Subject: Teaching and trial robot on wheels

Hello,

We sell automation equipment from a catalogue to technical schools, labs and small workshops. Customers keep asking for a six-axis collaborative robot arm on a cart, with a suction tool, that can be wheeled in, plugged in and used the same day. We expect to sell 300 a year. It is a mid-priced product: cost matters, but not at the expense of safety.

The arm should carry 7 kg at its tool face and reach at least 800 mm from its shoulder joint. Every joint should turn at 180°/s or more, and the arm should return to a taught point within 0.1 mm. Other tools must fit, so the tool face follows ISO 9409-1-50-4-M6. The suction tool has to lift smooth, flat samples of up to 0.5 kg.

Untrained people will stand beside it. It must notice a touch on the moving arm, let itself be led by hand, and hold its position when the power fails. It should react when someone walks up to its working side, and be taught and stopped from beyond its reach. We will have it assessed to ISO 10218-1.

The cart must pass an 800 mm doorway with the arm folded, be no longer than 1200 mm and weigh no more than 150 kg. The work top should be no higher than 900 mm, take customers' own fixtures, and keep a spilt drink away from the electrics. The cart must not tip with the arm stretched sideways at full load, nor in an emergency stop.

Sites have a 230 V socket and compressed air in 6 mm hose. Average consumption should stay near 300 W.

We have a general machine, sheet-metal and assembly shop, and the usual outside suppliers for printing, moulding, casting, forging, extrusion, welding, electronics, heat treatment and coating.

Regards,
Product management

The designer's answer:

## What 7 kg at arm's length asks

The links are 400 mm from shoulder to elbow and 400 mm from elbow to wrist bend. With the wrist's offset turned outward, the tool face lies 940 mm from the shoulder axis. There the payload gives 7 × 9.81 × 0.94 = 65 N m. About 16 kg of arm beyond the shoulder, centred near 0.46 m, adds 72 N m. The shoulder therefore holds 137 N m, and this moment also tries to tip the cart.

## One joint design in three sizes

Each joint is a cartridge with motor, gear, brake, encoders and torque sensor on one hollow axis.

| Choice | Alternative | Why it loses |
|---|---|---|
| Strain wave gear | Planetary gear | 3 arcminutes of backlash is 0.8 mm at 940 mm; the target is 0.1 mm |
| Ratio 100:1 | 120:1 | 180°/s would need 3600 rpm; the shoulder motor gives 3300 |
| Three sizes | The largest everywhere | Gear, bearing and motor weigh 1.4 kg more per joint; at joints 4 to 6 that adds 31 N m to a shoulder already at its rating |
| Torque sensor behind the gear | Motor current | Each 0.1 N m of friction at the motor looks like 10 N m at the output, or 11 N at full reach |

Torques in N m, with motor and brake multiplied by 100 before losses:

| Axis | Holds with 7 kg | Motor | Gear rated / peak | Brake |
|---|---|---|---|---|
| 1 base | none on a level floor | 125 | 67 / 157 | 120 |
| 2 shoulder | 137 | 190 | 137 / 333 | 250 |
| 3 elbow | about 62 | 125 | 67 / 157 | 120 |
| 4 to 6 wrist | up to about 16 | 50 | 24 / 54 | 50 |

At a gear efficiency of 0.75 the shoulder motor still gives 142 N m. Each brake holds its load yet stays under the gear's peak before losses, which limits what a brake stop puts on the teeth.

The base's output bearing takes the tilting moment: 2 × 137 / 0.064 m = 4.3 kN, against a static rating of 20.9 kN. In the shoulder's torque sensor, 12 spokes of 3.5 × 10 mm carry 297 N each. Half their 9 mm length as lever gives 297 × 4.5 / 20.4 = 65 MPa at the root, which is enough to strain a gauge and well under the fatigue strength of 7075-T6, about 160 MPa. The gear's 333 N m peak makes 159 MPa, against a yield strength of about 500 MPa.

## Links that are skin and structure at once

The links are hollow aluminium castings with 4 mm walls and bored seats for the cartridges. Moulded covers close the sides where boards and screws are reached. Milling the links from solid would waste most of each block, and hardly reaches the closed rooms. Die casting needs steel tools that 300 sets a year would pay off slowly, and it cannot use sand cores.

Stress is low: the shoulder's column, about 98 mm across, sees 137,000 / 26,700 = 5 MPa, where A356-T6 yields at about 165 MPa. The upper arm is open toward its cover, so a 6 mm web closes its section against twist.

## Wires through the joints, air outside

Power and bus pass from drive to drive through tubes of 15 mm bore in joints 1 to 3 and 10 mm in joints 4 and 5. Joint 6 has the same 10 mm bore, for the tool socket's wires. Guides hold the wires on the axis at both ends, so they twist instead of winding up. The tool's air runs outside in a coiled hose. That keeps the bores free for wires, but it limits how far the wrist may turn with this tool.

The ejector sits on the tool, close to the cup. The cup seals on about 18 mm: 2.54 cm² × 6 N/cm² = 15 N at 0.6 bar. With a safety factor of two it lifts 0.75 kg.

## A cart that stays on its feet

The arm stands toward the rear, which leaves 560 mm of work top in front of its plate. In the middle there would be 310 mm on each side. Slots at 45 mm pitch run the length of the top for fixtures. Under the planks lies a sealed sheet roof, to keep spills out of the cabinet.

For work the cart stands on four feet at 260 mm from its centre line, and the castors hang 2 mm clear. With 127 kg and the payload it resists 134 × 9.81 × 0.26 = 342 N m about either side, against 137. On castors turned inward that falls to about 260, and the wheels have no brakes, so the arm works only on the feet. Someone will still start it before the feet are down, or park it on a slope, so two castors must get brakes, which have to clear the feet and still be in reach of a shoe. A plain pedal on the castor fails at that: if it reaches only 70 mm from the swivel, to pass the feet's threads at 84 mm, it ends 45 mm inside the cart's rear edge, with 28 mm of room under the corner plate. Where the brakes sit and how they are worked has yet to be designed. A 5.4 kg ballast plate under the lower deck adds 14 N m.

A welded steel frame would also do, but it pulls out of square and has to be trued where the arm stands. Sawn profiles screw together through ports in their own section.

The cabinet overhangs a 110 mm gap at the front, in which a 95 mm safety scanner looks out.

## Stopping and holding

A 48 V, 1500 W supply feeds the arm; lifting at the shoulder takes 137 × 3.14 = 430 W before losses. Two separate relays in the foot cut the gate drivers and brakes, and each is read back. The scanner asks for a controlled, monitored stop. The pendant has a stop button, an enabling switch and 4.6 m of cable outside the cabinet. The spare length hangs on a saddle.

## How the pieces are made

| Pieces | Material | Process, and what it asks |
|---|---|---|
| Six links | A356 | Sand cast round cores, then milled; openings large enough to carry the core |
| Five covers | PC-ABS | Injection moulded; draft, 2.5 mm walls |
| Band; cable guides | TPU; PA6 | Injection moulded |
| Housings, rear plates, tool adapter | 6061-T6 | Turned; bearing and stator seats bored in one chucking |
| Torque sensors | 7075-T6 | Turned, windows milled with 2 mm corners |
| Rotor shafts, brake hubs | C45 | Turned; the shafts' seal land hardened, their seats ground |
| Cable tubes, tool flange | Stainless 304 | Turned; tubes ground to fit |
| Frame, planks | 6063-T6 | Extruded, sawn, drilled |
| Panels; corner and ballast plates | DC01; S235 | Laser cut |
| Robot plate; foot's bottom plate | 6061-T6; 5052-H32 | Milled; laser cut |

Gears, bearings, motors, brakes, encoders, supply, safety relay, scanner and pendant are bought.

## Assembly and repair

1. Mesh the gear while the cup is still round, then slide in the motor while turning its rotor.
2. Add brake, encoders and drive board, and test the cartridge on the bench.
3. Screw cartridges and sensors into their links; a dowel clocks each one.
4. Join the links by the sensors' hub screws, through the open foot, the cover openings, the forearm coupling and the end ring. The forearm takes radial screws under the band. The last cartridge goes into the wrist only after joint 5 is screwed together.
5. Thread and plug the harnesses, and close the covers. What plugs into drives 1 and 4 is plugged in at step 2, before they are buried.
6. Bolt the arm with its plate to the cart, add tool and hose, and close the cart's side and rear panels.

Drives 2, 3, 5 and 6 are reached under covers. Those of axes 1 and 4 lie inside castings, so these joints are changed as whole cartridges.

## Check against the brief

| Target | Verdict |
|---|---|
| 7 kg | Not shown: on estimated masses the shoulder is at its rated 137 N m and the elbow at 62 of 67, and the shoulder motor's rated torque leaves only 5 N m to accelerate. More must come from its short-term peak, which its maker has yet to confirm. The links must be weighed; if they are heavier, they must be lightened or these joints enlarged. A load centred farther out must be lighter |
| Reach 800 mm | Met: 940 mm |
| 180°/s in every joint | Met on motor speed: the shoulder, the slowest, reaches 198°/s; the cap against tipping will slow it in some poses, which misses the target there. The buyer has yet to say if that will do; if not, the cart needs a wider stance or more ballast |
| Return within 0.1 mm | To be tested; one step of the 19-bit output encoder is 0.011 mm at full reach |
| ISO tool face | Met |
| Samples of 0.5 kg | Met: 0.75 kg with the cup facing down |
| Touch, hand guiding, ISO 10218-1 | To be tested and assessed |
| Hold without power | Met: every brake exceeds its load |
| React to people | To be tested; the scanner sees the front, not behind the pedestal. There the arm computer's two-channel safety monitor must hold the arm to a speed at which a touch does no harm, which has to be measured |
| Taught and stopped from beyond reach | Met: 4.6 m of pendant cable, against about 1.15 m from the shoulder to the cup's tip |
| 800 mm door, 1200 mm long | Met: 709 mm over fixed parts, about 730 with the pendant cable; 1002 mm long |
| 150 kg | Estimated at 127 kg; to be weighed |
| Work top up to 900 mm, fixtures | Met: 790 mm, slotted |
| Spills | To be tested |
| No tipping at rest | Met: 342 against 137 N m |
| No tipping in an emergency stop | Not met at full speed; from 180°/s, stretched sideways with 7 kg, the far feet may lift about 12 mm, and more if the arm is stopped while it swings through upright. The safety monitor must cap the joints' speed by load and pose, at values to be worked out and tested on feet and on castors; heavy work then takes longer |
| 230 V, 6 mm air | Met; the cord's plug is not drawn |
| 300 W average | To be tested |
| In use on the day it arrives | To be tried with a first-time user |
| Mid price | Not costed |

No axis has an end stop. The controller alone keeps arm, hose and cart apart. Its safety monitor must therefore check the axis limits too, and stop the arm before any link beyond the shoulder comes within 120 mm of the cart, the gap that a hand and the forearm behind it need. Without these checks, one fault in the motion program could crush a hand against the cart. The tool has to go nearer, so under it only the touch sensing protects a hand. The same holds for a head anywhere between arm and cart, which would need 300 mm. Both hazards stay open until the force of such a pinch is measured; if it can injure, the monitor must slow the arm there or keep it farther off.

The model that follows doesn't have these changes yet, and all of them hold up its release:

- speed caps against tipping
- slow running behind the pedestal
- monitored axis limits and gap to the cart
- brakes on two castors

design.py (build123d, millimetres) builds the pieces and their assembly, and ends with product, the parts list, where each made piece names the folder of its shop programs. Its other words: bodies: what moves as one, the first standing still; joins: how the copies of a body hold; joints: a tree, each at 0 in the pose drawn; couples: gears, screws, belts and cables; order: each copy with the way it comes from, and how far; show: about six seconds of the product at work; yearly: how many are made in a year; spec: the ratings, loads, sizes and flows of such a product; drives: what moves each axis; tools: tool points with their payload; unit: two parts of one bought reducer or screw; harnesses: wires and cables with their ends, holds and runs, cut to length; tolerances: datums, sizes and fits that matter, by piece. Part 1 of 5:

FILE: design.py
"""Six-axis collaborative arm with torque-sensing joints and a suction tool, on a starter-kit cart."""
import functools
import math
from collections import defaultdict, namedtuple
from contextlib import contextmanager
from dataclasses import dataclass

from build123d import *


# ---------------------------------------------------------------- axes
SHOULDER_HEIGHT = 328
UPPER_ARM = 400
ELBOW_OFFSET = 50
FOREARM = 400
WRIST_OFFSET = 136
FLANGE_DISTANCE = 103.5
POSE = (0.5, 26, 111, -3, 43, 0)  # degrees from upright
RANGES = ((-360, 360), (-135, 135), (-170, 140), (-360, 360), (-360, 360), (-360, 360))  # degrees from upright
SPEEDS = (180, 180, 234, 240, 240, 240)
RATIO = 100
PAYLOAD = 7
DECK_TOP = 790
PLATE_W, PLATE_L, PLATE_T, PLATE_R = 240, 280, 20, 5
ROBOT_Y = 250

# ---------------------------------------------------------------- skin
WALL = 4  # castings
COVER_WALL = 2.5
SEAM_GAP = 0.6
RUN_OUT = 4  # a limb's body runs past its seam, and is faced to length
HUB_TAPER, CAP_TAPER = 1.3, 2.5  # degrees, on the two sides of a barrel's widest line
FOOT_D, FOOT_H, BASE_D, BASE_H = 152, 34, 112, 100
ARM_SEAM = 52  # from the arm's middle plane to the seams of axes 2 and 3
ARM_SPLIT, ARM_SIDE = 112, 158  # the upper arm's cover: its rim and its crown
SHOULDER_D, ELBOW_D, BAND_D, WRIST_D = 120, 106, 96, 90
SHOULDER_SPLIT, SHOULDER_SIDE = -24, -52
ELBOW_SPLIT, ELBOW_SIDE = -17, -46
ROLL_SEAM = 212  # from axis 3 along the forearm to the seam of axis 4
BEND_SEAM, FOREARM_SPLIT, FOREARM_SIDE, DOME_R = -68, 27, 92, 33
WRIST_TOP, WRIST_SEAM, WRIST_TOP_D, WRIST_END_D = -83, 62, 89, 95
RING_D, RING_END = 93, 97
RATING_PLATE, RATING_PLATE_RISE = (80, 38, 0.5), 14  # round the column, high and thick; over the first seam
COLUMN_END = BASE_H - SHOULDER_HEIGHT
FOREARM_END = ROLL_SEAM + SEAM_GAP - FOREARM
NECK_END = WRIST_OFFSET + BEND_SEAM - SEAM_GAP

# A barrel lies along x: its axis (y, z), its diameter at the seam, x of seam, widest line and crown, and the crown's edge radius.
Barrel = namedtuple("Barrel", "y z d seam widest crown edge")
# A limb runs along z through ovals (z, y, reach toward the seam, reach toward the crown, depth in y), and is blended into its barrels.
Link = namedtuple("Link", "barrels rows blend port")
SHOULDER = Link((Barrel(0, 0, SHOULDER_D, ARM_SEAM - SEAM_GAP, 0, SHOULDER_SIDE, 27),),
                ((COLUMN_END, 0, BASE_D / 2, BASE_D / 2, BASE_D), (-180, 0, 53, 53, 106), (-130, 0, 50, 50, 100), (-90, 0, 48, 49, 100),
                 (-50, 0, 46, 50, 106), (0, 0, 38, 45, 104)), 24, COLUMN_END - RUN_OUT)
UPPER = Link((Barrel(0, 0, SHOULDER_D, ARM_SEAM, ARM_SPLIT, ARM_SIDE, 28), Barrel(ELBOW_OFFSET, UPPER_ARM, ELBOW_D, ARM_SEAM, ARM_SPLIT, ARM_SIDE, 28)),
             ((0, 0, 46, 40, 104), (50, 0, 50, 44, 108), (110, 0, 45, 44, 100), (190, -2, 43, 43, 94), (270, -2, 44, 43, 94),
              (340, 16, 51, 45, 100), (UPPER_ARM, ELBOW_OFFSET, 48, 40, 88)), 24, None)
ELBOW = Link((Barrel(0, 0, ELBOW_D, ARM_SEAM - SEAM_GAP, 0, ELBOW_SIDE, 26),),
             ((0, -4, 38, 38, 84), (50, -30, 47, 45, 101), (105, -48, 49, 47, 99), (165, -ELBOW_OFFSET, 49, 48, 97),
              (ROLL_SEAM, -ELBOW_OFFSET, BAND_D / 2, BAND_D / 2, BAND_D)), 24, ROLL_SEAM + RUN_OUT)
FOREARM_ROWS = ((FOREARM_END - RUN_OUT, 0, BAND_D, BAND_D), (-155, 0, 93, 93), (-118, 0, 87, 86), (-80, -1, 82, 79), (-42, -5, 86, 76), (0, -10, 100, 76))  # z, x, width, depth
FOREARM_BLEND, WRIST_BLEND = 22, 19
SECTION_POINTS, SECTION_STEP = 32, 13

# A cover's rim seen along y, as (x, z) points, and the way in which the cover comes off.
Rim = namedtuple("Rim", "points way")
SHOULDER_RIM = Rim(((SHOULDER_SPLIT, 90), (SHOULDER_SPLIT, -62), (SHOULDER_SPLIT - 50, -112)), (-1, 0))
UPPER_RIM = Rim(((ARM_SPLIT, -110), (ARM_SPLIT, 500)), (1, 0))
ELBOW_RIM = Rim(((ELBOW_SPLIT, -90), (ELBOW_SPLIT, 55), (ELBOW_SPLIT - 60, 115)), (-1, 0))
FOREARM_RIM = Rim(((FOREARM_SPLIT, 80), (FOREARM_SPLIT, -31), (FOREARM_SPLIT + 40, -71)), (1, 0))
WRIST_RIM = Rim(((-80, 51), (80, -85)), (0, -1))
RIM_WALL = 8.5  # the ledge under a torque sensor's rim
ARM_WEB = 6  # closes the upper arm's section under its cover
COVER_SCREW_INSET, COVER_SEAT, SCOOP_W, COVER_GAP, COVER_HOLE = 5.5, 2.5, 6.4, 0.6, 4
GASKET, WRIST_GASKET, GASKET_SQUEEZE = 1.5, 2, 1 / 3  # a square foam cord, the height of the wrist's, and the share by which a cover squeezes them
WRIST_MOUTH = 86  # the bore in which the wrist cover's ribs lie
SHOULDER_MOUTH, SHOULDER_MOUTH_L = 112, 30  # the bored collar in which the cartridge of axis 2 turns
RIB_ANGLES, RIB_T, RIB_H, RIB_REACH, RIB_PLAY, RIB_DRAFT, RIB_FILLET = (30, 80, 110), 1, 6, 4, 0.2, 0.55, 0.7


def tan(degrees):
    return math.tan(math.radians(degrees))


def polar(radius, degrees):
    return radius * math.cos(math.radians(degrees)), radius * math.sin(math.radians(degrees))


def row_at(rows, z):
    """The limb's ellipse at z, on a smooth curve through its rows."""
    k = max([0] + [i for i in range(len(rows) - 1) if rows[i][0] <= z])
    before, a, b, after = rows[max(k - 1, 0)], rows[k], rows[k + 1], rows[min(k + 2, len(rows) - 1)]
    h = b[0] - a[0]
    t = (z - a[0]) / h
    return [(1 + 2 * t) * (1 - t) ** 2 * a[i] + t * t * (3 - 2 * t) * b[i]
            + h * t * (1 - t) * ((1 - t) * (b[i] - before[i]) / (b[0] - before[0]) - t * (after[i] - a[i]) / (after[0] - a[0])) for i in range(1, 5)]


def height_over(link, x, y, z):
    """How far a point lies outside the link's skin."""
    ends, first = [link.rows[0][0], link.rows[-1][0], 2 * (link.port or 0)], link.barrels[0]
    along = min(max(z, min(ends)), max(ends))
    middle, inward, outward, depth = row_at(link.rows, along)
    reach = inward if (x - first.widest) * (first.seam - first.widest) > 0 else outward
    far = (math.hypot((x - first.widest) / reach, 2 * (y - middle) / depth, (z - along) / outward) - 1) * outward
    for b in link.barrels:
        way = math.copysign(1, b.crown - b.seam)
        past = (x - b.widest) * way
        radius = b.d / 2 + abs(b.widest - b.seam) * tan(HUB_TAPER) - abs(past) * tan(CAP_TAPER if past > 0 else HUB_TAPER)
        u, v = math.hypot(y - b.y, z - b.z) - radius + b.edge, (x - b.crown) * way + b.edge
        barrel = math.hypot(max(u, 0), max(v, 0)) + min(max(u, v), 0) - b.edge
        blend = 3 + link.blend * math.tanh(abs(x - b.seam) / 14)  # runs out toward the seam, which stays round
        far = min(far, barrel) - max(blend - abs(far - barrel), 0) ** 3 / (6 * blend ** 2)
    return far


def section_planes(link):
    """Planes (x, z, direction in XZ) square to the limb, which fan round each crotch until they lie in the barrel's seam."""
    middle, fans = (link.rows[0][0] + link.rows[-1][0]) / 2, []
    for b in link.barrels:
        way, side = math.copysign(1, middle - b.z), math.copysign(1, b.crown - b.seam)
        z, angle, fan = b.z + way * (b.d / 2 + 12), 90, []
        turns = [1] * 16 + [0.9, 0.7, 0.5, 0.3, 0.1, 0]
        for turn in turns:
            fan.append((b.seam, z, side * polar(1, angle)[0], -way * polar(1, angle)[1]))
            z, angle = z + way * SECTION_STEP * (1 - turn) ** 1.5, angle - 90 * turn / sum(turns)
        fans.append(fan)
    x, start, side, _ = fans[0][-1]
    last = fans[1][::-1] if link.port is None else [(x, link.port, side, 0)]
    count = round(abs(last[0][1] - start) / SECTION_STEP)
    return fans[0] + [(x, start + (last[0][1] - start) * k / count, side, 0) for k in range(1, count)] + last


def quarters(points):
    """Four splines that run smoothly into each other round a ring of points."""
    n, ring = len(points) // 4, points * 2
    leads = [(ring[k + 1] - ring[k - 1]) * (2 / 3) - (ring[k + 2] - ring[k - 2]) / 12 for k in range(0, 5 * n, n)]
    return [Edge.make_spline(ring[k * n:k * n + n + 1], [lead / pace for lead in leads[k:k + 2]], parameters=[pace * i for i in range(n + 1)], scale=False)
            for k, pace in enumerate((1, 2, 1, 2))]


@functools.cache
def link_skin(link, wall=0):
    """The link's outer body, or with a wall the room in it, as one loft from seam to seam."""
    wires, u, y = [], link.barrels[0].d / 2 + 12, link.barrels[0].y
    for x0, z0, dx, dz in section_planes(link):
        def reach(du, dy):
            near, far = 0, 130
            for _ in range(18):
                r = (near + far) / 2
                p = (x0 + (u + r * du) * dx, y + r * dy, z0 + (u + r * du) * dz)
                h = height_over(link, *p)
                slope = math.hypot(*(height_over(link, *(c + 0.1 * (i == k) for i, c in enumerate(p))) - h for k in range(3))) / 0.1 if -2 * wall < h < 0 else 1
                near, far = (r, far) if h + wall * slope < 0 else (near, r)
            return near
        for _ in range(3):
            out, back, left, right = reach(1, 0), reach(-1, 0), reach(0, 1), reach(0, -1)
            u, y = u + (out - back) / 2, y + (left - right) / 2
        points = []
        for k in range(SECTION_POINTS):
            du, dy = polar(1, 45 + 360 * k / SECTION_POINTS)
            du *= (out + back) / (left + right)
            r = reach(du, dy)
            points.append((x0 + (u + r * du) * dx, y + r * dy, z0 + (u + r * du) * dz))
        wires.append(Wire(quarters([Vector(p) for p in points])))
    return Solid.make_loft(wires)


def outline(points, plane=Plane.XZ):
    """A closed sketch through (u, v) or (u, v, corner radius)."""
    with BuildSketch(plane) as sketch:
        with BuildLine():
            Polyline(*[p[:2] for p in points], close=True)
        make_face()
        for u, v, radius in (p for p in points if len(p) == 3):
            fillet(sketch.vertices().sort_by_distance((u, v, 0))[0], radius)
    return sketch.sketch


def crotch(part):
    """The edges along which two barrels run into each other."""
    return [e for e in part.edges().filter_by(GeomType.BSPLINE) if min(e.bounding_box().size) > 0.01]


@functools.cache
def forearm_skin(wall=0):
    r, start = WRIST_D / 2 - wall, BEND_SEAM - RUN_OUT
    with BuildPart() as body:
        for z, x, width, depth in FOREARM_ROWS:
            with BuildSketch(Plane.XY.offset(z)), Locations((x, 0)):
                Ellipse(width / 2 - wall, depth / 2 - wall)
        loft()
        revolve(outline([(start, 0), (start, r + 1), (FOREARM_SIDE - wall, r - 1, DOME_R - wall), (FOREARM_SIDE - wall, 0)]), Axis.X)
        fillet(crotch(body), FOREARM_BLEND + wall)
    return body.solid()


@functools.cache
def wrist_skin(wall=0):
    neck, end = NECK_END + RUN_OUT, WRIST_SEAM + RUN_OUT
    with BuildPart() as body:
        revolve(outline([(0, end), (wall - WRIST_END_D / 2, end), (wall - WRIST_TOP_D / 2, WRIST_TOP + wall, 5 - wall), (0, WRIST_TOP + wall)]), Axis.Z)
        revolve(outline([(0, 0), (0, 43 - wall), (neck, WRIST_D / 2 + 1 - wall), (neck, 0)]), Axis.X)
        fillet(crotch(body), WRIST_BLEND + wall)
    return body.solid()


@functools.cache
def base_skin(wall=0):
    foot, neck, top = FOOT_D / 2 - 1.5 * wall, BASE_D / 2 - wall, BASE_H + RUN_OUT
    with BuildPart() as body:
        revolve(outline([(0, -RUN_OUT), (foot, -RUN_OUT), (foot, FOOT_H - wall, 3), (neck + 4, FOOT_H + 7 - wall, 16), (neck, top), (0, top)]), Axis.Z)
    return body.solid()


def beyond(rim, shift=0):
    """All that lies on the cover's side of its rim."""
    near, far = ([(x + rim.way[0] * s, z + rim.way[1] * s) for x, z in rim.points] for s in (shift, 250))
    return Solid.extrude(outline(near + far[::-1], Plane.XZ.offset(200)).face(), (0, 400, 0))


# ---------------------------------------------------------------- joint cartridges
# A cartridge's z is its axis, with the output toward +z and the face that seats in its link at z = 0.
SLIP = 0.04  # a pilot's play, off the shaft
GEAR_PLAY = 0.01  # of the pilots that centre the gear's mesh
PRESS = 0.02
PIN_D, PIN_L, PIN_PLAY = 3, 8, 0.05  # the dowels that clock each joint
BOND, RING_BOND = 0.05, 0.02  # play of a bonded seat, and of one that has to run true
BUSH_PRESS, BUSH_FLANGE, BUSH_L = 0.08, 0.6, 8
LEAD_IN, SEAT_LEAD_IN = 0.4, 0.6
PILOT_H, PILOT_DEPTH = 2.3, 2.5
BEARING_W, TAIL_BEARING_W, SEAL_W, TUBE_SEAL_W, SPRING_H = 7, 4, 4, 3, 1
WINDING_H, AIR_GAP, STATOR_RIM = 5, 0.6, 2
REAR_PLATE_T, REAR_LIP = 8, 1
REAR_PLATE_ANGLES = (0, 120, 230)  # uneven, so that the plate goes in one way
BRAKE_L, BRAKE_FLAT = 14, 26.5
HUB_FACE, SHAFT_END, HUB_SHOULDER, HUB_END, TRACKS = -1, -11, -14.5, -18, -22  # from the rear plate's back: brake hub, rotor shaft, and the encoder rings' tracks
SET_SCREW_L, SET_SCREW_ANGLES, HUB_FLAT_ANGLE, DISC_PLAY = 4, (0, 90), 135, 0.1
READER_RISE, BOARD_RISE, TOOL_BOARD_RISE = 24, 5, 35
BOARD_D, BOARD_T, BOARD_BORE, BOARD_PCD = 65, 1.6, 13, 54
BOARD_ANGLES, BRAKE_ANGLES = (30, 150, 270), (50, 170, 290)
BOARD_NOTCHES = ((90, 33, 7), (305, 33, 5))  # angle, place and radius: motor and brake leads; encoder cable
BOARD_POST = (0, -10.5)
BOARD_SOCKETS = {"J1": (-22.5, -6), "J7": (-22.5, 5), "J2": (22, 4), "J8": (22, -5),  # power and signals through the bore, and along the link
                 "J3": (0, 21), "J4": (12, 24), "J5": (9, -17), "J6": (-19, -16)}  # motor, brake, encoder, torque sensor
SEAT_DEPTH, LEDGE_T = 3, 9
SEAM_SEAL_H, SEAM_SEAL_W, SEAM_LIP, SEAM_SQUEEZE = 2, 1.5, 2, 0.5
SHAFT_FLAT, SHAFT_FLAT_L, LEAD_HOLE = 0.6, 6, 7
SPOKE_FILLET = 2


@dataclass(frozen=True)
class Tail:
    """What cartridges with one cable bore share."""
    name: str
    bore: float
    seat: float  # of wave generator and brake hub
    journal: float
    race: float
    bearing: int
    seal: float
    tube_seal: float
    brake_d: float
    brake_pcd: float
    hub: float
    hub_flats: float
    tail_race: float
    tail_bearing: int
    ring_seat: float
    ring_d: float
    nose: float  # the output's pilot
    post: float  # radius at which the cable guide is screwed to the output


LARGE = Tail("large", bore=15, seat=24, journal=25, race=37, bearing=6805, seal=33, tube_seal=25, brake_d=68, brake_pcd=57,
             hub=33, hub_flats=29, tail_race=23, tail_bearing=6703, ring_seat=28, ring_d=44, nose=22, post=14)
SMALL = Tail("small", bore=10, seat=18, journal=20, race=32, bearing=6804, seal=26, tube_seal=19, brake_d=46, brake_pcd=38,
             hub=26, hub_flats=23, tail_race=18, tail_bearing=6701, ring_seat=22, ring_d=36, nose=15, post=10.5)
Bolts = namedtuple("Bolts", "pcd count m")


@dataclass(frozen=True)
class Size:
    """A cartridge, named by the size of its strain wave gear."""
    gear: int
    tail: Tail
    rated: float
    peak: float
    d: float
    neck: float
    flange: float
    pilot: float
    spline_w: float
    cup_l: float
    boss: float
    roller_d: float
    roller_w: float
    roller_flange: float
    roller_kn: tuple  # dynamic and static rating
    stator: float
    stator_bore: float
    stack: float
    rotor_bore: float
    motor_nm: float
    nm_per_amp: float
    rpm: int
    drive: str
    brake: str
    brake_nm: float  # through the gear it stays under the peak
    sensor_t: float
    hub: float
    rim_bore: float
    spokes: int
    spoke_w: float
    case_bolts: Bolts
    cup_bolts: Bolts
    hub_bolts: Bolts
    rim_bolts: Bolts
    rim_pin: float = 0  # angle of the dowel between sensor and link

    amps = property(lambda s: s.motor_nm / s.nm_per_amp)
    pitch_d = property(lambda s: s.gear * 2.54)
    spline_top = property(lambda s: s.flange + s.spline_w)
    cup_top = property(lambda s: s.spline_top + s.cup_l)
    output = property(lambda s: s.cup_top + s.roller_w + 1)
    face = property(lambda s: s.output + s.sensor_t)
    sensor_d = property(lambda s: s.d - 2)
    slip = property(lambda s: 0.1 if s.d > 100 else SLIP)
    seal_z = property(lambda s: s.flange - PILOT_DEPTH - SEAL_W)
    front_bearing = property(lambda s: s.seal_z - BEARING_W)
    stack_top = property(lambda s: s.front_bearing - 1)
    stack_end = property(lambda s: s.stack_top - s.stack)
    rear_bearing = property(lambda s: s.stack_end - 4 - BEARING_W)
    back = property(lambda s: s.stack_end - WINDING_H - 1 - REAR_PLATE_T)
    brake_seat = property(lambda s: s.back + HUB_FACE)
    shaft_end = property(lambda s: s.back + SHAFT_END)
    tube_end = property(lambda s: s.back + TRACKS)
    reader = property(lambda s: s.back - READER_RISE)
    board = property(lambda s: s.reader - BOARD_T - BOARD_RISE)
    leads = property(lambda s: (s.stator + s.stator_bore) / 4 - 0.5)


S32 = Size(32, LARGE, rated=137, peak=333, d=110, neck=93, flange=8, pilot=90, spline_w=14, cup_l=24, boss=52, roller_d=78, roller_w=14, roller_flange=6, roller_kn=(18, 24.3),
           stator=85, stator_bore=63, stack=18, rotor_bore=51, motor_nm=1.9, nm_per_amp=0.15, rpm=3300, drive="Drive board", brake="large", brake_nm=2.5,
           sensor_t=10, hub=68, rim_bore=86, spokes=12, spoke_w=3.5,
           case_bolts=Bolts(102, 16, 4), cup_bolts=Bolts(40, 8, 8), hub_bolts=Bolts(56, 12, 5), rim_bolts=Bolts(97, 16, 4))
S25 = Size(25, LARGE, rated=67, peak=157, d=94, neck=77, flange=8, pilot=74, spline_w=10, cup_l=22, boss=42, roller_d=64, roller_w=13, roller_flange=7, roller_kn=(16.7, 20.9),
           stator=70, stator_bore=51, stack=18, rotor_bore=40, motor_nm=1.25, nm_per_amp=0.115, rpm=4200, drive="Drive board", brake="medium", brake_nm=1.2,
           sensor_t=10, hub=55, rim_bore=70, spokes=12, spoke_w=3,
           case_bolts=Bolts(86, 12, 4), cup_bolts=Bolts(32, 8, 6), hub_bolts=Bolts(43, 8, 5), rim_bolts=Bolts(81, 12, 4))
S17 = Size(17, SMALL, rated=24, peak=54, d=80, neck=66, flange=6, pilot=64, spline_w=6.5, cup_l=21.5, boss=31, roller_d=50, roller_w=11, roller_flange=7.5, roller_kn=(7.6, 8.9),
           stator=60, stator_bore=43, stack=10, rotor_bore=33, motor_nm=0.5, nm_per_amp=0.11, rpm=4400, drive="Wrist drive board", brake="small", brake_nm=0.5,
           sensor_t=8, hub=43, rim_bore=60, spokes=8, spoke_w=2.5,
           case_bolts=Bolts(73, 12, 3), cup_bolts=Bolts(23, 8, 4), hub_bolts=Bolts(32, 8, 4), rim_bolts=Bolts(69, 8, 3),
           rim_pin=-12)  # beside the tool socket
SIZES = (S32, S25, S17)
# A cable guide lines a board's or sensor's hole, and holds the harness on the axis: the hole, the radius of its screw, and the height of the tie.
Guide = namedtuple("Guide", "hole screw tie")
GUIDES = {"Board cable guide": Guide(BOARD_BORE, -BOARD_POST[1], 18),
          **{f"Sensor cable guide {t.name}": Guide(t.nose - 2, t.post, tie) for t, tie in ((LARGE, 20), (SMALL, 6))}}
GUIDE_PLAY, GUIDE_SPIGOT, GUIDE_WALL, GUIDE_RIM, GUIDE_T, GUIDE_EAR, GUIDE_SLIT, GUIDE_DRAFT = 0.2, 4.5, 1, 1.5, 1.8, 7, 2, 1
FINGER_FACE, FINGER_W, FINGER_TIP, FINGER_OVER, TIE_NOTCH = 3.2, 2.8, 2.5, 3.5, (0.7, 3.2)  # from the axis; at the root; deep at the top; over the tie; deep and wide

# ---------------------------------------------------------------- inside the links
FOOT_PCD, FOOT_BOSS_D, FOOT_BOSS_H, FOOT_LEDGE, FOOT_OPENING = 136, 20, 24, 11, 104
BOTTOM_D, BOTTOM_T, BOTTOM_RECESS, BOTTOM_PCD = 122, 3, 5.5, 112
POWER_BOARD_D, POWER_BOARD_PCD = 96, 86
SUPPLY_PEGS, SUPPLY_PEG_D = ((2.3, -6.2), (2.3, 6.2)), 3  # of the Mega-Fit socket
POWER_SOCKETS = {"J1": (0, -28), "J2": (-28, 0), "J7": (-28, 10.5),  # supply; the arm's power and signals
                 "J3": (0, 37), "J4": (-17, 35), "J5": (17, 35), "J6": (17, -31)}  # computer, two braking resistors, stop circuit
COMPUTER, RESISTOR = (50, 56, 14), (16, 50, 15)
RESISTOR_X = 36
FOOT_SOCKET_Z, FOOT_SOCKET_ANGLES, EARTH_ANGLE = 21, (-92, -72), -117
PLUG_L = 50
BAND_W, BAND_T, BAND_STRETCH, COUPLING_D, COUPLING_L = 12, 1.2, 0.6, 84, 14
COUPLING_ANGLES = (10, *range(45, 360, 45))  # one screw is out of step, so that the forearm goes on one way
FLANGE_D, FLANGE_T, FLANGE_RECESS, FLANGE_PCD, FLANGE_PIN = 63, 8, 31.5, 50, 6  # ISO 9409-1-50-4-M6
FLANGE_DEPTH, FLANGE_BORE, FLANGE_BOLTS = 6, 20, Bolts(54, 8, 3)
RING_OPENING, RING_RELIEF, TOOL_SOCKET_Z = 42, 5.5, 90
KEYPAD_D, KEYPAD_T, KEYPAD_PCD, KEYPAD_LEAD_Y = 79, 5, 63, -18
GATE_POCKET_D, GATE_POCKET_DEPTH = 12, 1  # in the keypad's back, over the vestige of the wrist cover's sprue
PILLAR_L, PILLAR_PCD, PILLAR_ANGLES = 95, 75, (60, 180, 300)  # they carry the wrist cover's bracket
BRACKET_D, BRACKET_BORE, BRACKET_LUG, BRACKET_T = 70, 56, 8.5, 3
TOOL_BOARD_SOCKETS = {"J1": (-23, 5), "J2": (1, -5), "J3": (14, 18)}  # bus, tool socket, keypad
MOUNT_W, MOUNT_H, ARM_TIE_ZS = 19, 4, (125, 270)

# ---------------------------------------------------------------- suction tool
ADAPTER_T, TOOL_TUBE_D, TOOL_TUBE_L, TOOL_TUBE_BORE = 11, 29, 158, 6.75
TOOL_TUBE_SINK, EJECTOR_FLAT = 2, 13
EJECTOR, EJECTOR_Z = (10, 16, 76), 56
STEM_L, CUP_D, CUP_L = 30, 20, 16

# ---------------------------------------------------------------- cart
CART_W, CART_L = 600, 900
RAIL_W, RAIL_H, TOP_RAIL_H = 30, 60, 75
RAIL_SIDE, RAIL_END, RAIL_CORE, RAIL_PORT = 2.5, 5, 12, 5
RAIL_PORTS = (15, 45)
SPAN, RAIL_X, RAIL_Y = CART_W - 2 * RAIL_W, (CART_W - RAIL_W) / 2, (CART_L - RAIL_W) / 2
CHASSIS_Z, SILL_Z, TOP_RAIL_Z = 102, 275, DECK_TOP - TOP_RAIL_H
CHASSIS_TOP, SILL_TOP = CHASSIS_Z + RAIL_H, SILL_Z + RAIL_H
END_CAP_T = 2
EDGE_BREAK = 0.3  # on the cut edges that a hand meets
PEDESTAL_YS = (0, 100, 315)
DECK_BEARER_YS, FLOOR_BEARER_YS = (-360, -140, 140, 360), (-230, 230)
PLANKS, PLANK_T, PLANK_SKIN, SLOT_PITCH, SLOT_W, SLOT_ROOM = 4, 13, 3, 45, 9, 17
ROOF_T, ROOF_GAP = 2, 2  # the sheet under the planks, and the sealed gap round it
PANEL_T, PANEL_GAP, PANEL_INSET, PANEL_SCREW = 2, 1, 1, 14
PANEL_H, SIDE_SPAN = TOP_RAIL_Z - SILL_TOP, CART_L - 2 * TOP_RAIL_H
STRIP_W, STRIP_T = 25, 5
FLOOR_T, CORNER_PLATE = 3, (125, 165, 6)
LOWER_DECK, BALLAST, SCANNER_PLATE = (592, 442, 3), (440, 260, 6), (140, 110, 3)
BALLAST_SCREWS = ((95, -293), (180, -186), (25, -87))
INLET_COVER, INLET_Y, INLET_Z = (260, 96), 281, 225
CASTOR_X, CASTOR_Y, CASTOR_D, CASTOR_W, CASTOR_H, CASTOR_TRAIL, CASTOR_PLATE, CASTOR_HOLES = 222, 335, 75, 25, 94, 24, 80, 64
LEVELLER_X, LEVELLER_Y, LEVELLER_D, LEVELLER_H, LEVELLER_THREAD = 260, 410, 52, 36, 85
HANDLE_BAR, HANDLE_BAR_Z, HANDLE_WEB = (25, 5), 742, 9
HANDLE_D, HANDLE_WALL, HANDLE_L, HANDLE_Z, HANDLE_OUT, HANDLE_BRACKET_W, HANDLE_SOCKET = 25, 2, 410, 771, 50, 33, 20
HOLDER_X, HOLDER_W, HOLDER_LIP, HOLDER_T = -64, 56, 14, 3
UPPER_HOLDER, UPPER_HOLDER_Z = (47, 50), 599  # plate, tongue
LOWER_HOLDER, LOWER_HOLDER_Z = (39, 90), 520
GAUGE_AT, GAUGE_W = (215, 672), 35
RECESS_AT, RECESS = (214, 529), (54, 128, 22)
BREAKER = (36, 52, 60)
SCANNER_Y, SCANNER_W, SCANNER_BODY, SCANNER_H, SCANNER_SCREW_X = -395, 80, 46, 95, 58
STOP_AT, STOP_W, STOP_H, RISER = (152, -170), 76, 58, (84, 90, 20)
SWITCH_BOX, SWITCH_BOX_Y, SWITCH_BOX_TOP, HOOK = (44, 170, 102), -185, 722, (28, 172, 80)
PENDANT_AT, PENDANT_TURN = (-150, -44), 14
PUCKS, PUCK_D = ((-72, -395), (13, -210)), 36
HOSE_AT = (180, 20)
RIVET_NUTS = {4: (6, 8.7, 4.5), 5: (7, 10.2, 5.5)}  # hole, length as set and length of thread
WELD_NUT_H, WELD_NUT_PILOT, WELD_STUD_L, WELD_STUD_FLANGE, LUG_T = 8, 12.5, 10, 1, 0.8
SUPPLY, SUPPLY_PITCH, MAINS_BLOCK = (127, 278, 84), 9.5, (46, 36, 24)
EARTH_BAR, EARTH_PITCH, EARTH_WAYS = (12, 150, 10), 10, 12
HANGER_Y, HANGER_Z, HANGER_D, HANGER_L, HANGER_LIP, HANGER_T = 215, 615, 100, 55, 18, 3  # the saddle for the pendant's cable
HANK_TURNS, HANK_PITCH, HANK_DROP, HANK_W = 4, 11, 190, 170
GLAND_HOLE, GLAND_Z, ROBOT_CABLE_Y, PENDANT_CABLE_Y, SWITCH_CABLE_Y = 16.5, 650, -170, 60, -10


def frame(at, z_dir=(0, 0, 1), x_dir=None):
    return Location(Plane(at, x_dir=x_dir, z_dir=z_dir))


def spot(place, x=0, y=0, z=0):
    return [round(v, 3) for v in (place * Pos(x, y, z)).position]


def heading(place, x=0, y=0, z=1):
    return [round(v, 6) for v in ((place * Pos(x, y, z)).position - place.position).normalized()]


def radial(radius, degrees, z):
    return frame((*polar(radius, degrees), z), (*polar(1, degrees), 0), (0, 0, 1))


FLIP = Rot(0, 180, 0)
FOREARM_TIE = frame((34.6, 0, -80), (-1, 0, -tan(5)), (0, 1, 0))  # on the inner wall
# Where each cartridge sits in the link that houses it, how deep behind the seam, and how wide that seam is.
Mount = namedtuple("Mount", "size place depth seam_d")
MOUNTS = (Mount(S25, frame((0, 0, COLUMN_END + 50), (0, 0, -1), (1, 0, 0)), 50, BASE_D),
          Mount(S32, frame((ARM_SEAM + 3.5, 0, 0), (-1, 0, 0), (0, 0, -1)), 3.5, SHOULDER_D),
          Mount(S25, frame((ARM_SEAM + 3.5, ELBOW_OFFSET, UPPER_ARM), (-1, 0, 0), (0, 0, 1)), 3.5, ELBOW_D),
          Mount(S17, frame((0, -ELBOW_OFFSET, ROLL_SEAM - 54), (0, 0, 1), (1, 0, 0)), 54, BAND_D),
          Mount(S17, frame((BEND_SEAM + 48, 0, 0), (-1, 0, 0), (0, 0, 1)), 48, WRIST_D + 2),
          Mount(S17, frame((0, 0, WRIST_SEAM - 32), (0, 0, 1), (-1, 0, 0)), 32, WRIST_END_D))
WRIST_MOUTH_END = MOUNTS[5].place.position.Z - LEDGE_T
BRACKET_TOP = WRIST_MOUTH_END - PILLAR_L - BRACKET_T
OFFSETS = (Pos(0, 0, SHOULDER_HEIGHT), Pos(), Pos(0, ELBOW_OFFSET, UPPER_ARM), Pos(0, -ELBOW_OFFSET, FOREARM), Pos(-WRIST_OFFSET, 0, 0), Pos())
AXES = ((0, 0, 1), (1, 0, 0), (1, 0, 0), (0, 0, 1), (1, 0, 0), (0, 0, 1))
FRAMES = [Pos(0, ROBOT_Y, DECK_TOP + PLATE_T)]
for step, axis, angle in zip(OFFSETS, AXES, POSE):
    FRAMES.append(FRAMES[-1] * step * Rot(*(angle * v for v in axis)))
# Where each torque sensor's face lies in the link that it is screwed to. The first two cartridges ride in the link that they move.
SENSOR_SEATS = [(step if k < 2 else step.inverse()) * m.place * Pos(0, 0, m.size.face) for k, (step, m) in enumerate(zip(OFFSETS, MOUNTS))]

# ---------------------------------------------------------------- holes and turned outlines
PITCH = {2: 0.4, 3: 0.5, 4: 0.7, 5: 0.8, 6: 1, 8: 1.25, 10: 1.5, 12: 1.75, 16: 1.5, 20: 1.5}
CLEARANCE = {3: 3.4, 4: 4.5, 5: 5.5, 6: 6.6, 8: 9, 10: 11}
CAP_HEAD = {3: 5.5, 4: 7, 5: 8.5, 6: 10, 8: 13}
SUNK_HEAD = 2.24
# kind: drill, tap or ream. sink: depth of a counterbore of diameter head; cone: diameter of a 90 degree countersink; fine: a fine pitch.
Bore = namedtuple("Bore", "kind d depth through head sink cone fine", defaults=(True, 0, 0, 0, 0))
HOLES = defaultdict(dict)  # piece: {(mouth, direction): Bore}; each screw adds its series of holes where it is placed


def pitch_of(bore):
    return bore.fine or PITCH[bore.d]


def tap_drill_depth(bore):
    return bore.depth + 2 * pitch_of(bore)


@functools.cache
def hole_cutter(bore):
    r, lead = bore.d / 2, -0.5
    points = [(0, lead), (r, lead)]
    if bore.sink:
        points = [(0, lead), (bore.head / 2, lead), (bore.head / 2, bore.sink), (r, bore.sink)]
    if bore.cone:
        points = [(0, lead), (bore.cone / 2 - lead, lead), (r, bore.cone / 2 - r)]
    end = bore.depth + 0.3 * bore.through
    points.append((r, end))
    if bore.kind == "tap" and not bore.through:
        core = r - pitch_of(bore) / 2
        points += [(core, end), (core, tap_drill_depth(bore))]
        end = tap_drill_depth(bore) + core * tan(20)
    if bore.kind == "drill" and not bore.through:
        end += r * tan(31)
    return Solid.revolve(outline(points + [(0, end)]).face(), 360, Axis.Z)


def drill(piece):
    """Cuts the piece's screw and pin holes into the part that is being built."""
    if HOLES[piece]:
        add([frame(*where) * hole_cutter(bore) for where, bore in HOLES[piece].items()], mode=Mode.SUBTRACT)


def break_counterbores(piece, part):
    """Chamfers the mouths of the piece's counterbores in the part that is being built."""
    mouths = [Vector(at) for (at, _), bore in HOLES[piece].items() if bore.sink]
    if mouths:
        chamfer([edge for edge in part.edges().filter_by(GeomType.CIRCLE) if edge.arc_center in mouths], EDGE_BREAK)


def stepped(sizes, side):
    """(radius, z) along a turned outside (side 1) or bore (-1), given as z, diameter, z, diameter ... z, with its proud edges chamfered."""
    zs, radii, points = sizes[::2], [d / 2 for d in sizes[1::2]], []
    for k, r in enumerate(radii):
        for z, other, way in ((zs[k], k - 1, 1), (zs[k + 1], k + 1, -1)):
            rise = (r - radii[other]) * side if 0 <= other < len(radii) else 1
            edge = min(LEAD_IN, 0.3 * (zs[k + 1] - zs[k]), rise / 2) if rise > LEAD_IN and r else 0
            points += [(r - side * edge, z), (r, z + way * edge)][::way] if edge else [(r, z)]
    return points


def lathe(outside, bore=None, mode=Mode.ADD):
    """Revolves a stepped outside and bore about z."""
    inner = stepped(bore or (outside[0], 0, outside[-1]), -1)
    revolve(outline(stepped(outside, 1) + inner[::-1]), Axis.Z, mode=mode)


def disc(d, z0, z1, bore=0):
    return Solid.revolve(outline([(bore / 2, z0), (d / 2, z0), (d / 2, z1), (bore / 2, z1)]).face(), 360, Axis.Z)


def slab(width, length, z0, z1, radius=0, at=(0, 0), mode=Mode.ADD):
    """Extrudes a rectangle from z0 to z1."""
    with BuildSketch(Plane.XY.offset(z0)) as plan, Locations(at):
        RectangleRounded(width, length, radius) if radius else Rectangle(width, length)
    extrude(plan.sketch, amount=z1 - z0, mode=mode)


# ---------------------------------------------------------------- links
CAST_STOCK, CAST_FILLET = 2, 3
# Windows in the walls under the covers: y, z, width in y, height in z, corner radius
SHOULDER_WINDOW, ELBOW_WINDOW = (0, -68, 40, 18, 8), (-36, 60, 44, 24, 10)
ARM_OPENINGS = (98, 84)


def ledge(mount, stock=0):
    """The cast ring on which a cartridge is seated, with the stock on its back."""
    return mount.place * disc(mount.seam_d + 4, -LEDGE_T - stock, SEAT_DEPTH if mount.depth > 10 else mount.depth + 1, mount.size.neck + 1 - 2 * CAST_STOCK)


def blend_ledge(room, at):
    """Rounds the root of the ledge whose back lies in the plane at."""
    back, = room.faces().filter_by(lambda face: face.is_planar and face.is_coplanar(Plane(at)))
    fillet(back.outer_wire().edges(), CAST_FILLET)


def cartridge_seat(mount):
    """Diameter and floor of the bores at a seam: seal rebate, pilot, and the way through the ledge."""
    return (mount.seam_d - 2 * SEAM_LIP, mount.depth + SEAM_GAP - SEAM_SEAL_H), (mount.size.d, 0), (mount.size.neck + 1, -LEDGE_T - 0.5)


def seat_mouth(mount):
    """How far the pilot's bore reaches over the seat."""
    return min(SEAT_DEPTH, cartridge_seat(mount)[0][1])


def lead_in(at, d):
    """The chamfer at the mouth of a bore, which opens along the z of at."""
    return at * Pos(0, 0, -SEAT_LEAD_IN - 0.2) * Solid.make_cone(d / 2 - 0.2, d / 2 + SEAT_LEAD_IN + 0.2, SEAT_LEAD_IN + 0.4)


def bore_cartridge_seat(mount):
    add(mount.place * disc(mount.seam_d + 20, mount.depth, mount.depth + 10), mode=Mode.SUBTRACT)
    for d, floor in cartridge_seat(mount):
        add(mount.place * disc(d, floor, mount.depth + 1), mode=Mode.SUBTRACT)
    add(lead_in(mount.place * Pos(0, 0, seat_mouth(mount)), mount.size.d), mode=Mode.SUBTRACT)


def sensor_ledge(axis, d):
    return SENSOR_SEATS[axis] * disc(d, -SEAT_DEPTH, RIM_WALL, MOUNTS[axis].size.rim_bore - 2 * CAST_STOCK)


def bore_sensor_seat(axis):
    size = MOUNTS[axis].size
    add(SENSOR_SEATS[axis] * disc(size.sensor_d, -SEAT_DEPTH - 0.5, 0), mode=Mode.SUBTRACT)
    add(SENSOR_SEATS[axis] * disc(size.rim_bore, -1, RIM_WALL + 0.5), mode=Mode.SUBTRACT)
    add(lead_in(SENSOR_SEATS[axis] * Pos(0, 0, -SEAT_DEPTH) * FLIP, size.sensor_d), mode=Mode.SUBTRACT)


def window(sizes, x, length=60):
    """A cored opening that runs from x toward -x, with its draft."""
    y, z, width, height, radius = sizes
    with BuildPart() as plug:
        with BuildSketch():
            RectangleRounded(width, height, radius)
        extrude(amount=length, taper=2)
    return frame((x, y, z), (-1, 0, 0), (0, 1, 0)) * plug.solid()


@functools.cache
def base_room():
    with BuildPart() as room:
        add(base_skin(WALL))
        add(sensor_ledge(0, FOOT_D), mode=Mode.SUBTRACT)
        blend_ledge(room, SENSOR_SEATS[0] * Pos(0, 0, RIM_WALL))
        add(disc(FOOT_D, -RUN_OUT - 1, FOOT_LEDGE, FOOT_OPENING), mode=Mode.SUBTRACT)
        with BuildSketch(), PolarLocations(FOOT_PCD / 2, 4, 45):
            Circle(FOOT_BOSS_D / 2)
        extrude(amount=FOOT_BOSS_H, mode=Mode.SUBTRACT)
    return room.solid()


def make_base():
    with BuildPart() as base:
        add(base_skin())
        add(base_room(), mode=Mode.SUBTRACT)
        add(disc(2 * FOOT_D, 0, BASE_H - SEAM_GAP), mode=Mode.INTERSECT)
        add(disc(BOTTOM_D + 0.6, -1, BOTTOM_RECESS), mode=Mode.SUBTRACT)
        bore_sensor_seat(0)
        drill("Base")
    return base.part


SHOULDER_SEAM = frame((SHOULDER.barrels[0].seam, 0, 0), (1, 0, 0))


@functools.cache
def shoulder_room():
    with BuildPart() as room:
        add(link_skin(SHOULDER, WALL))
        add(beyond(SHOULDER_RIM, -ARM_WEB), mode=Mode.SUBTRACT)
        add([ledge(MOUNTS[0]), sensor_ledge(1, SHOULDER_D + 6)], mode=Mode.SUBTRACT)
        add(SHOULDER_SEAM * disc(SHOULDER_D, -SHOULDER_MOUTH_L, 1, SHOULDER_MOUTH - 2 * CAST_STOCK), mode=Mode.SUBTRACT)
        blend_ledge(room, MOUNTS[0].place * Pos(0, 0, -LEDGE_T))
    return room.solid()


def make_shoulder():
    with BuildPart() as shoulder:
        add(link_skin(SHOULDER))
        add(beyond(SHOULDER_RIM), mode=Mode.SUBTRACT)
        add(shoulder_room(), mode=Mode.SUBTRACT)
        add(window(SHOULDER_WINDOW, SHOULDER_SPLIT + RIM_WALL + 4), mode=Mode.SUBTRACT)
        bore_cartridge_seat(MOUNTS[0])
        bore_sensor_seat(1)
        add(SHOULDER_SEAM * disc(SHOULDER_MOUTH, -SHOULDER_MOUTH_L - 0.5, 1), mode=Mode.SUBTRACT)
        drill("Shoulder")
    return shoulder.part


@functools.cache
def upper_arm_room():
    with BuildPart() as room:
        add(link_skin(UPPER, WALL))
        add(beyond(UPPER_RIM, -ARM_WEB), mode=Mode.SUBTRACT)
        add([ledge(m) for m in MOUNTS[1:3]], mode=Mode.SUBTRACT)
    return room.solid()


def make_upper_arm():
    with BuildPart() as arm:
        add(link_skin(UPPER))
        add(beyond(UPPER_RIM), mode=Mode.SUBTRACT)
        add(upper_arm_room(), mode=Mode.SUBTRACT)
        for mount, barrel, opening in zip(MOUNTS[1:3], UPPER.barrels, ARM_OPENINGS):
            add(frame((ARM_SPLIT, barrel.y, barrel.z), (1, 0, 0)) * disc(opening, -ARM_WEB - 0.5, 1), mode=Mode.SUBTRACT)
            bore_cartridge_seat(mount)
        drill("Upper arm")
    return arm.part


@functools.cache
def elbow_room():
    with BuildPart() as room:
        add(link_skin(ELBOW, WALL))
        add(beyond(ELBOW_RIM, -ARM_WEB), mode=Mode.SUBTRACT)
        add([ledge(MOUNTS[3]), sensor_ledge(2, ELBOW_D + 6)], mode=Mode.SUBTRACT)
        blend_ledge(room, MOUNTS[3].place * Pos(0, 0, -LEDGE_T))
    return room.solid()


def make_elbow():
    with BuildPart() as elbow:
        add(link_skin(ELBOW))
        add(beyond(ELBOW_RIM), mode=Mode.SUBTRACT)
        add(elbow_room(), mode=Mode.SUBTRACT)
        add(window(ELBOW_WINDOW, ELBOW_SPLIT + RIM_WALL + 4), mode=Mode.SUBTRACT)
        bore_cartridge_seat(MOUNTS[3])
        bore_sensor_seat(2)
        drill("Elbow")
    return elbow.part


CAP_SCREWS = [(*polar(WRIST_D / 2 - COVER_SCREW_INSET, a), a) for a in (90, 210, 330)]  # y, z, the way that the scoop opens
COUPLING_SEAT = FOREARM_END - SEAM_GAP + COUPLING_L


@functools.cache
def forearm_room():
    with BuildPart() as room:
        add(forearm_skin(WALL))
        add([ledge(MOUNTS[4]), disc(BAND_D, FOREARM_END - RUN_OUT - 1, COUPLING_SEAT + WALL, COUPLING_D - 3 * CAST_STOCK)], mode=Mode.SUBTRACT)
        with BuildSketch(Plane.YZ.offset(FOREARM_SPLIT - 11)), Locations([s[:2] for s in CAP_SCREWS]):
            Circle(4.8)
        extrude(amount=16, mode=Mode.SUBTRACT)
    return room.solid()


def make_forearm():
    with BuildPart() as forearm:
        add(forearm_skin())
        add(forearm_room(), mode=Mode.SUBTRACT)
        add(beyond(FOREARM_RIM), mode=Mode.SUBTRACT)
        split(bisect_by=Plane.XY.offset(FOREARM_END))
        add(disc(COUPLING_D, FOREARM_END - 1, COUPLING_SEAT), mode=Mode.SUBTRACT)
        add(lead_in(Pos(0, 0, FOREARM_END) * FLIP, COUPLING_D), mode=Mode.SUBTRACT)
        add(disc(BAND_D + 10, FOREARM_END - 1, FOREARM_END + BAND_W, BAND_D - 2 * BAND_T), mode=Mode.SUBTRACT)
        bore_cartridge_seat(MOUNTS[4])
        drill("Forearm")
    return forearm.part


@functools.cache
def wrist_room():
    with BuildPart() as room:
        add(wrist_skin(WALL))
        add([ledge(MOUNTS[5], CAST_STOCK), sensor_ledge(4, WRIST_D + 20)], mode=Mode.SUBTRACT)
    return room.solid()


def make_wrist():
    with BuildPart() as wrist:
        add(wrist_skin())
        add(wrist_room(), mode=Mode.SUBTRACT)
        add(beyond(WRIST_RIM), mode=Mode.SUBTRACT)
        split(bisect_by=Plane.YZ.offset(NECK_END), keep=Keep.BOTTOM)
        add(disc(WRIST_MOUTH, WRIST_TOP, WRIST_MOUTH_END), mode=Mode.SUBTRACT)
        bore_cartridge_seat(MOUNTS[5])
        bore_sensor_seat(4)
        drill("Wrist")
    return wrist.part


# ---------------------------------------------------------------- covers
def rim_screws(link, x, rays):
    """Screw places (y, z, angle) just inside the skin, each on a ray (y, z, angle) in the rim's plane."""
    places = []
    for y, z, angle in rays:
        dy, dz = polar(0.5, angle)
        while height_over(link, x, y + 2 * COVER_SCREW_INSET * dy, z + 2 * COVER_SCREW_INSET * dz) < -0.3:
            y, z = y + dy, z + dz
        places.append((round(y, 1), round(z, 1), angle))
    return places


Cover = namedtuple("Cover", "skin rim screws gap cord", defaults=(0, GASKET))
COVERS = {
    "Shoulder cover": Cover(functools.partial(link_skin, SHOULDER), SHOULDER_RIM, rim_screws(SHOULDER, SHOULDER_SPLIT, [(0, 0, a) for a in (0, 60, 120, 180)] + [(0, -46, 0), (0, -46, 180)])),
    "Upper arm cover": Cover(functools.partial(link_skin, UPPER), UPPER_RIM, rim_screws(UPPER, ARM_SPLIT, [(0, z, a) for z in (0, 105, 230) for a in (0, 180)]
                                                                                        + [(12, 330, -25), (12, 330, 155), (ELBOW_OFFSET, UPPER_ARM, 10), (ELBOW_OFFSET, UPPER_ARM, 140)])),
    "Elbow cover": Cover(functools.partial(link_skin, ELBOW), ELBOW_RIM, rim_screws(ELBOW, ELBOW_SPLIT, [(0, 0, 0), (0, 0, 270), (-28, 45, 190)])),
    "Forearm cover": Cover(forearm_skin, FOREARM_RIM, CAP_SCREWS),
    "Wrist cover": Cover(wrist_skin, Rim(tuple((x, z - COVER_GAP) for x, z in WRIST_RIM.points), WRIST_RIM.way), [], COVER_GAP, WRIST_GASKET)}


def gasket_seat(cover):
    return cover.cord * (1 - GASKET_SQUEEZE)


def screw_seats(cover):
    x, way = cover.rim.points[0][0], cover.rim.way[0]
    return [frame((x + way * COVER_SEAT, y, z), (way, 0, 0), (0, *polar(1, angle))) for y, z, angle in cover.screws]


def scoops(cover, width, start):
    """Drafted notches, open toward the outside, in which the cover's screws lie."""
    with BuildPart() as notch:
        for rise in (0, 70):
            with BuildSketch(Plane.XY.offset(start + rise)), Locations((7, 0)):
                SlotCenterToCenter(14, width + 2 * rise * tan(1))
        loft(ruled=True)
    return [seat * notch.solid() for seat in screw_seats(cover)]


def cover_outside(name):
    cover = COVERS[name]
    with BuildPart() as body:
        add(cover.skin())
        add(beyond(cover.rim), mode=Mode.INTERSECT)
        for scoop in scoops(cover, SCOOP_W, 0):
            add(scoop, mode=Mode.SUBTRACT)
        drill(name)
    return body.solid()


def rib_tip(angle):
    (x0, z0), (x1, z1) = WRIST_RIM.points
    return z0 + (z1 - z0) * (polar(WRIST_MOUTH / 2 - RIB_PLAY, angle)[0] - x0) / (x1 - x0) + RIB_REACH


def rib_blade(angle):
    """A drafted rib that runs down the wrist cover."""
    inner, tip = WRIST_MOUTH / 2 - RIB_PLAY - RIB_H, rib_tip(angle)
    with BuildPart() as blade:
        with BuildSketch(Plane.XY.offset(tip)), PolarLocations(inner, 1, angle):
            Rectangle(WRIST_END_D / 2 - inner, RIB_T, align=(Align.MIN, Align.CENTER))
        extrude(amount=WRIST_TOP - tip, taper=-RIB_DRAFT)
    return blade.solid()


def rib_nose(angle):
    """The rib's end, which goes on past the gasket into the casting. That takes a hand's push from the cover."""
    r, tip = WRIST_MOUTH / 2 - RIB_PLAY, rib_tip(angle)
    with BuildPart() as nose:
        add(rib_blade(angle))
        revolve(outline([(0, WRIST_TOP), (r, WRIST_TOP), (r, tip - 1.5), (r - 0.6, tip + 0.5), (0, tip + 0.5)]), Axis.Z, mode=Mode.INTERSECT)
        add(beyond(WRIST_RIM, gasket_seat(COVERS["Wrist cover"])), mode=Mode.SUBTRACT)
    return nose.solid()


def cover_ribs(name, part=rib_nose):
    return [part(side * angle) for angle in RIB_ANGLES for side in (-1, 1)] if name == "Wrist cover" else []


def keypad_bosses():
    """Drafted bosses under the wrist cover's roof, by which it sits on its bracket."""
    height = BRACKET_TOP - WRIST_TOP
    return [Pos(*polar(KEYPAD_PCD / 2, angle + 60), WRIST_TOP) * Solid.make_cone(3.8 + height * tan(1.5), 3.8, height) for angle in PILLAR_ANGLES]


@functools.cache
def cover_room(name, wider=0):
    cover = COVERS[name]
    with BuildPart() as room:
        add(cover.skin(COVER_WALL - wider))
        add(beyond(cover.rim, -1), mode=Mode.INTERSECT)
        for boss in scoops(cover, SCOOP_W + 3.6 - 2 * wider, -COVER_SEAT - 2) or keypad_bosses():
            add(boss, mode=Mode.SUBTRACT)
    return room.solids().sort_by(SortBy.VOLUME)[-1]


def ribbed_room(name):
    """The room in a cover, less its ribs. These and the bosses are rounded at their roots."""
    blades = cover_ribs(name, rib_blade)
    if not blades:
        return cover_room(name)
    wall, standing = COVERS[name].skin(COVER_WALL).shell(), [*blades, *keypad_bosses()]
    with BuildPart() as room:
        add(cover_room(name))
        add(blades, mode=Mode.SUBTRACT)
        fillet([edge for edge in room.edges() if wall.distance_to(edge @ 0.5) < 0.01 and any(part.distance_to(edge @ 0.5) < 0.01 for part in standing)], RIB_FILLET)
    return room.solid()


def gasket_rebate(name, height=None):
    cover = COVERS[name]
    with BuildPart() as rebate:
        add(cover_room(name, GASKET))
        add(beyond(cover.rim, (height or gasket_seat(cover)) - cover.gap), mode=Mode.SUBTRACT)
    return rebate.solid()

def make_gasket(name):
    cover = COVERS[name]
    with BuildPart() as gasket:  # drawn at its free height
        add(gasket_rebate(name, cover.cord))
        add(beyond(cover.rim, -cover.gap), mode=Mode.INTERSECT)
        add(cover_room(name), mode=Mode.SUBTRACT)
    return gasket.part


def make_cover(name):
    with BuildPart() as cover:
        add(cover_outside(name))
        add(ribbed_room(name), mode=Mode.SUBTRACT)
        add(gasket_rebate(name), mode=Mode.SUBTRACT)
        for rib in cover_ribs(name):
            add(rib)
    return cover.part


def make_cover_bracket():
    with BuildPart() as bracket:
        with BuildSketch() as plan:
            Circle(BRACKET_D / 2)
            with Locations([polar(PILLAR_PCD / 2, angle) for angle in PILLAR_ANGLES]):
                Circle(BRACKET_LUG / 2)
            fillet([v for v in plan.vertices() if abs(math.hypot(v.X, v.Y) - BRACKET_D / 2) < 0.01 and abs(v.Y) > 1], BRACKET_T)
            Circle(BRACKET_BORE / 2, mode=Mode.SUBTRACT)
        extrude(amount=BRACKET_T)
        drill("Cover bracket")
    return bracket.part


def make_rating_plate():
    length, height, t = RATING_PLATE
    skin = [(row_at(SHOULDER.rows, z)[1] + BOND / 2, z) for z in (COLUMN_END + RATING_PLATE_RISE + height * k / 2 for k in range(3))]
    turn = math.degrees(length / skin[1][0])
    with BuildPart() as plate:
        revolve(Rot(0, 0, -turn / 2) * outline([skin[0], skin[2], *((r + t, z) for r, z in skin[::-2])]), Axis.Z, turn)
    return plate.part


def make_band():
    with BuildPart() as band:  # a soft ring that is stretched over the forearm's screws, drawn as moulded
        r, bore = BAND_D / 2, BAND_D / 2 - BAND_T - BAND_STRETCH
        revolve(outline([(bore, 0), (r + 0.1, 0), (r - 0.1, BAND_W), (bore - 0.15, BAND_W)]), Axis.Z)
    return band.part


# ---------------------------------------------------------------- turned pieces of the joints and the tool
def motor_housing_steps(s):
    return ((s.back + REAR_LIP, s.neck, 0, s.d - s.slip, s.flange),
            (s.back + REAR_LIP, s.stator + BOND, s.stack_top, s.stator - 2 * STATOR_RIM, s.front_bearing, s.tail.race + RING_BOND, s.seal_z, s.tail.seal, s.flange - PILOT_DEPTH, s.pilot, s.flange))


def winding_room(s):
    """Outer and inner diameter and floor of the groove round the front bearing's boss."""
    return s.stator - 2 * STATOR_RIM - 1, s.tail.race + 6, s.stack_top + WINDING_H + 1


def make_motor_housing(s):
    with BuildPart() as housing:
        lathe(*motor_housing_steps(s))
        outer, inner, floor = winding_room(s)
        add(disc(outer, s.stack_top, floor, inner), mode=Mode.SUBTRACT)
        drill(f"Motor housing {s.gear}")
    return housing.part


def gear_housing_steps(s):
    return (s.spline_top, s.d - 0.4, s.cup_top), (s.spline_top, s.pilot, s.cup_top)


def rear_plate_steps(s):
    top = s.rear_bearing + BEARING_W
    return ((s.back, s.neck, s.back + REAR_LIP, s.stator + BOND - SLIP, s.back + REAR_PLATE_T, s.tail.race + 6, top),
            (s.back, s.tail.race - 5, s.rear_bearing - SPRING_H, s.tail.race, top))


def journals(s):
    """Start, diameter and end of the ground seats: the sprung rear bearing's; that of the seal and the bonded front bearing, which takes the gear's thrust; the wave generator's."""
    return ((s.brake_seat, s.tail.journal + PRESS / 2, s.rear_bearing + BEARING_W), (s.front_bearing, s.tail.journal - RING_BOND, s.flange),
            (s.flange, s.tail.seat + PRESS, s.spline_top))


def rotor_shaft_steps(s):
    t, (rear, front, cam) = s.tail, journals(s)
    return ((s.shaft_end, t.seat - RING_BOND, *rear, t.journal + 3.5, s.stack_end - 2, s.rotor_bore + 3, s.stack_end,
             s.rotor_bore - BOND, s.stack_top, t.journal + 3.5, *front, *cam[1:]),
            (s.shaft_end, t.bore + 4, s.spline_top))


def flats(radius, angles, z0, z1, width=8, depth=2 * SHAFT_FLAT, mode=Mode.SUBTRACT):
    """Flats at a radius: cut from a shaft, or left standing in a bore."""
    with BuildSketch(Plane.XY.offset(z0)) as plan, Locations([Rot(0, 0, angle) * Pos(radius + depth / 2, 0) for angle in angles]):
        Rectangle(depth, width)
    extrude(plan.sketch, amount=z1 - z0, mode=mode)


def make_rotor_shaft(s):
    with BuildPart() as shaft:
        lathe(*rotor_shaft_steps(s))
        flats(s.tail.seat / 2 - SHAFT_FLAT, SET_SCREW_ANGLES, s.shaft_end, s.shaft_end + SHAFT_FLAT_L)
        flats(s.tail.seat / 2 - SHAFT_FLAT, [0], s.flange, s.spline_top)
    return shaft.part
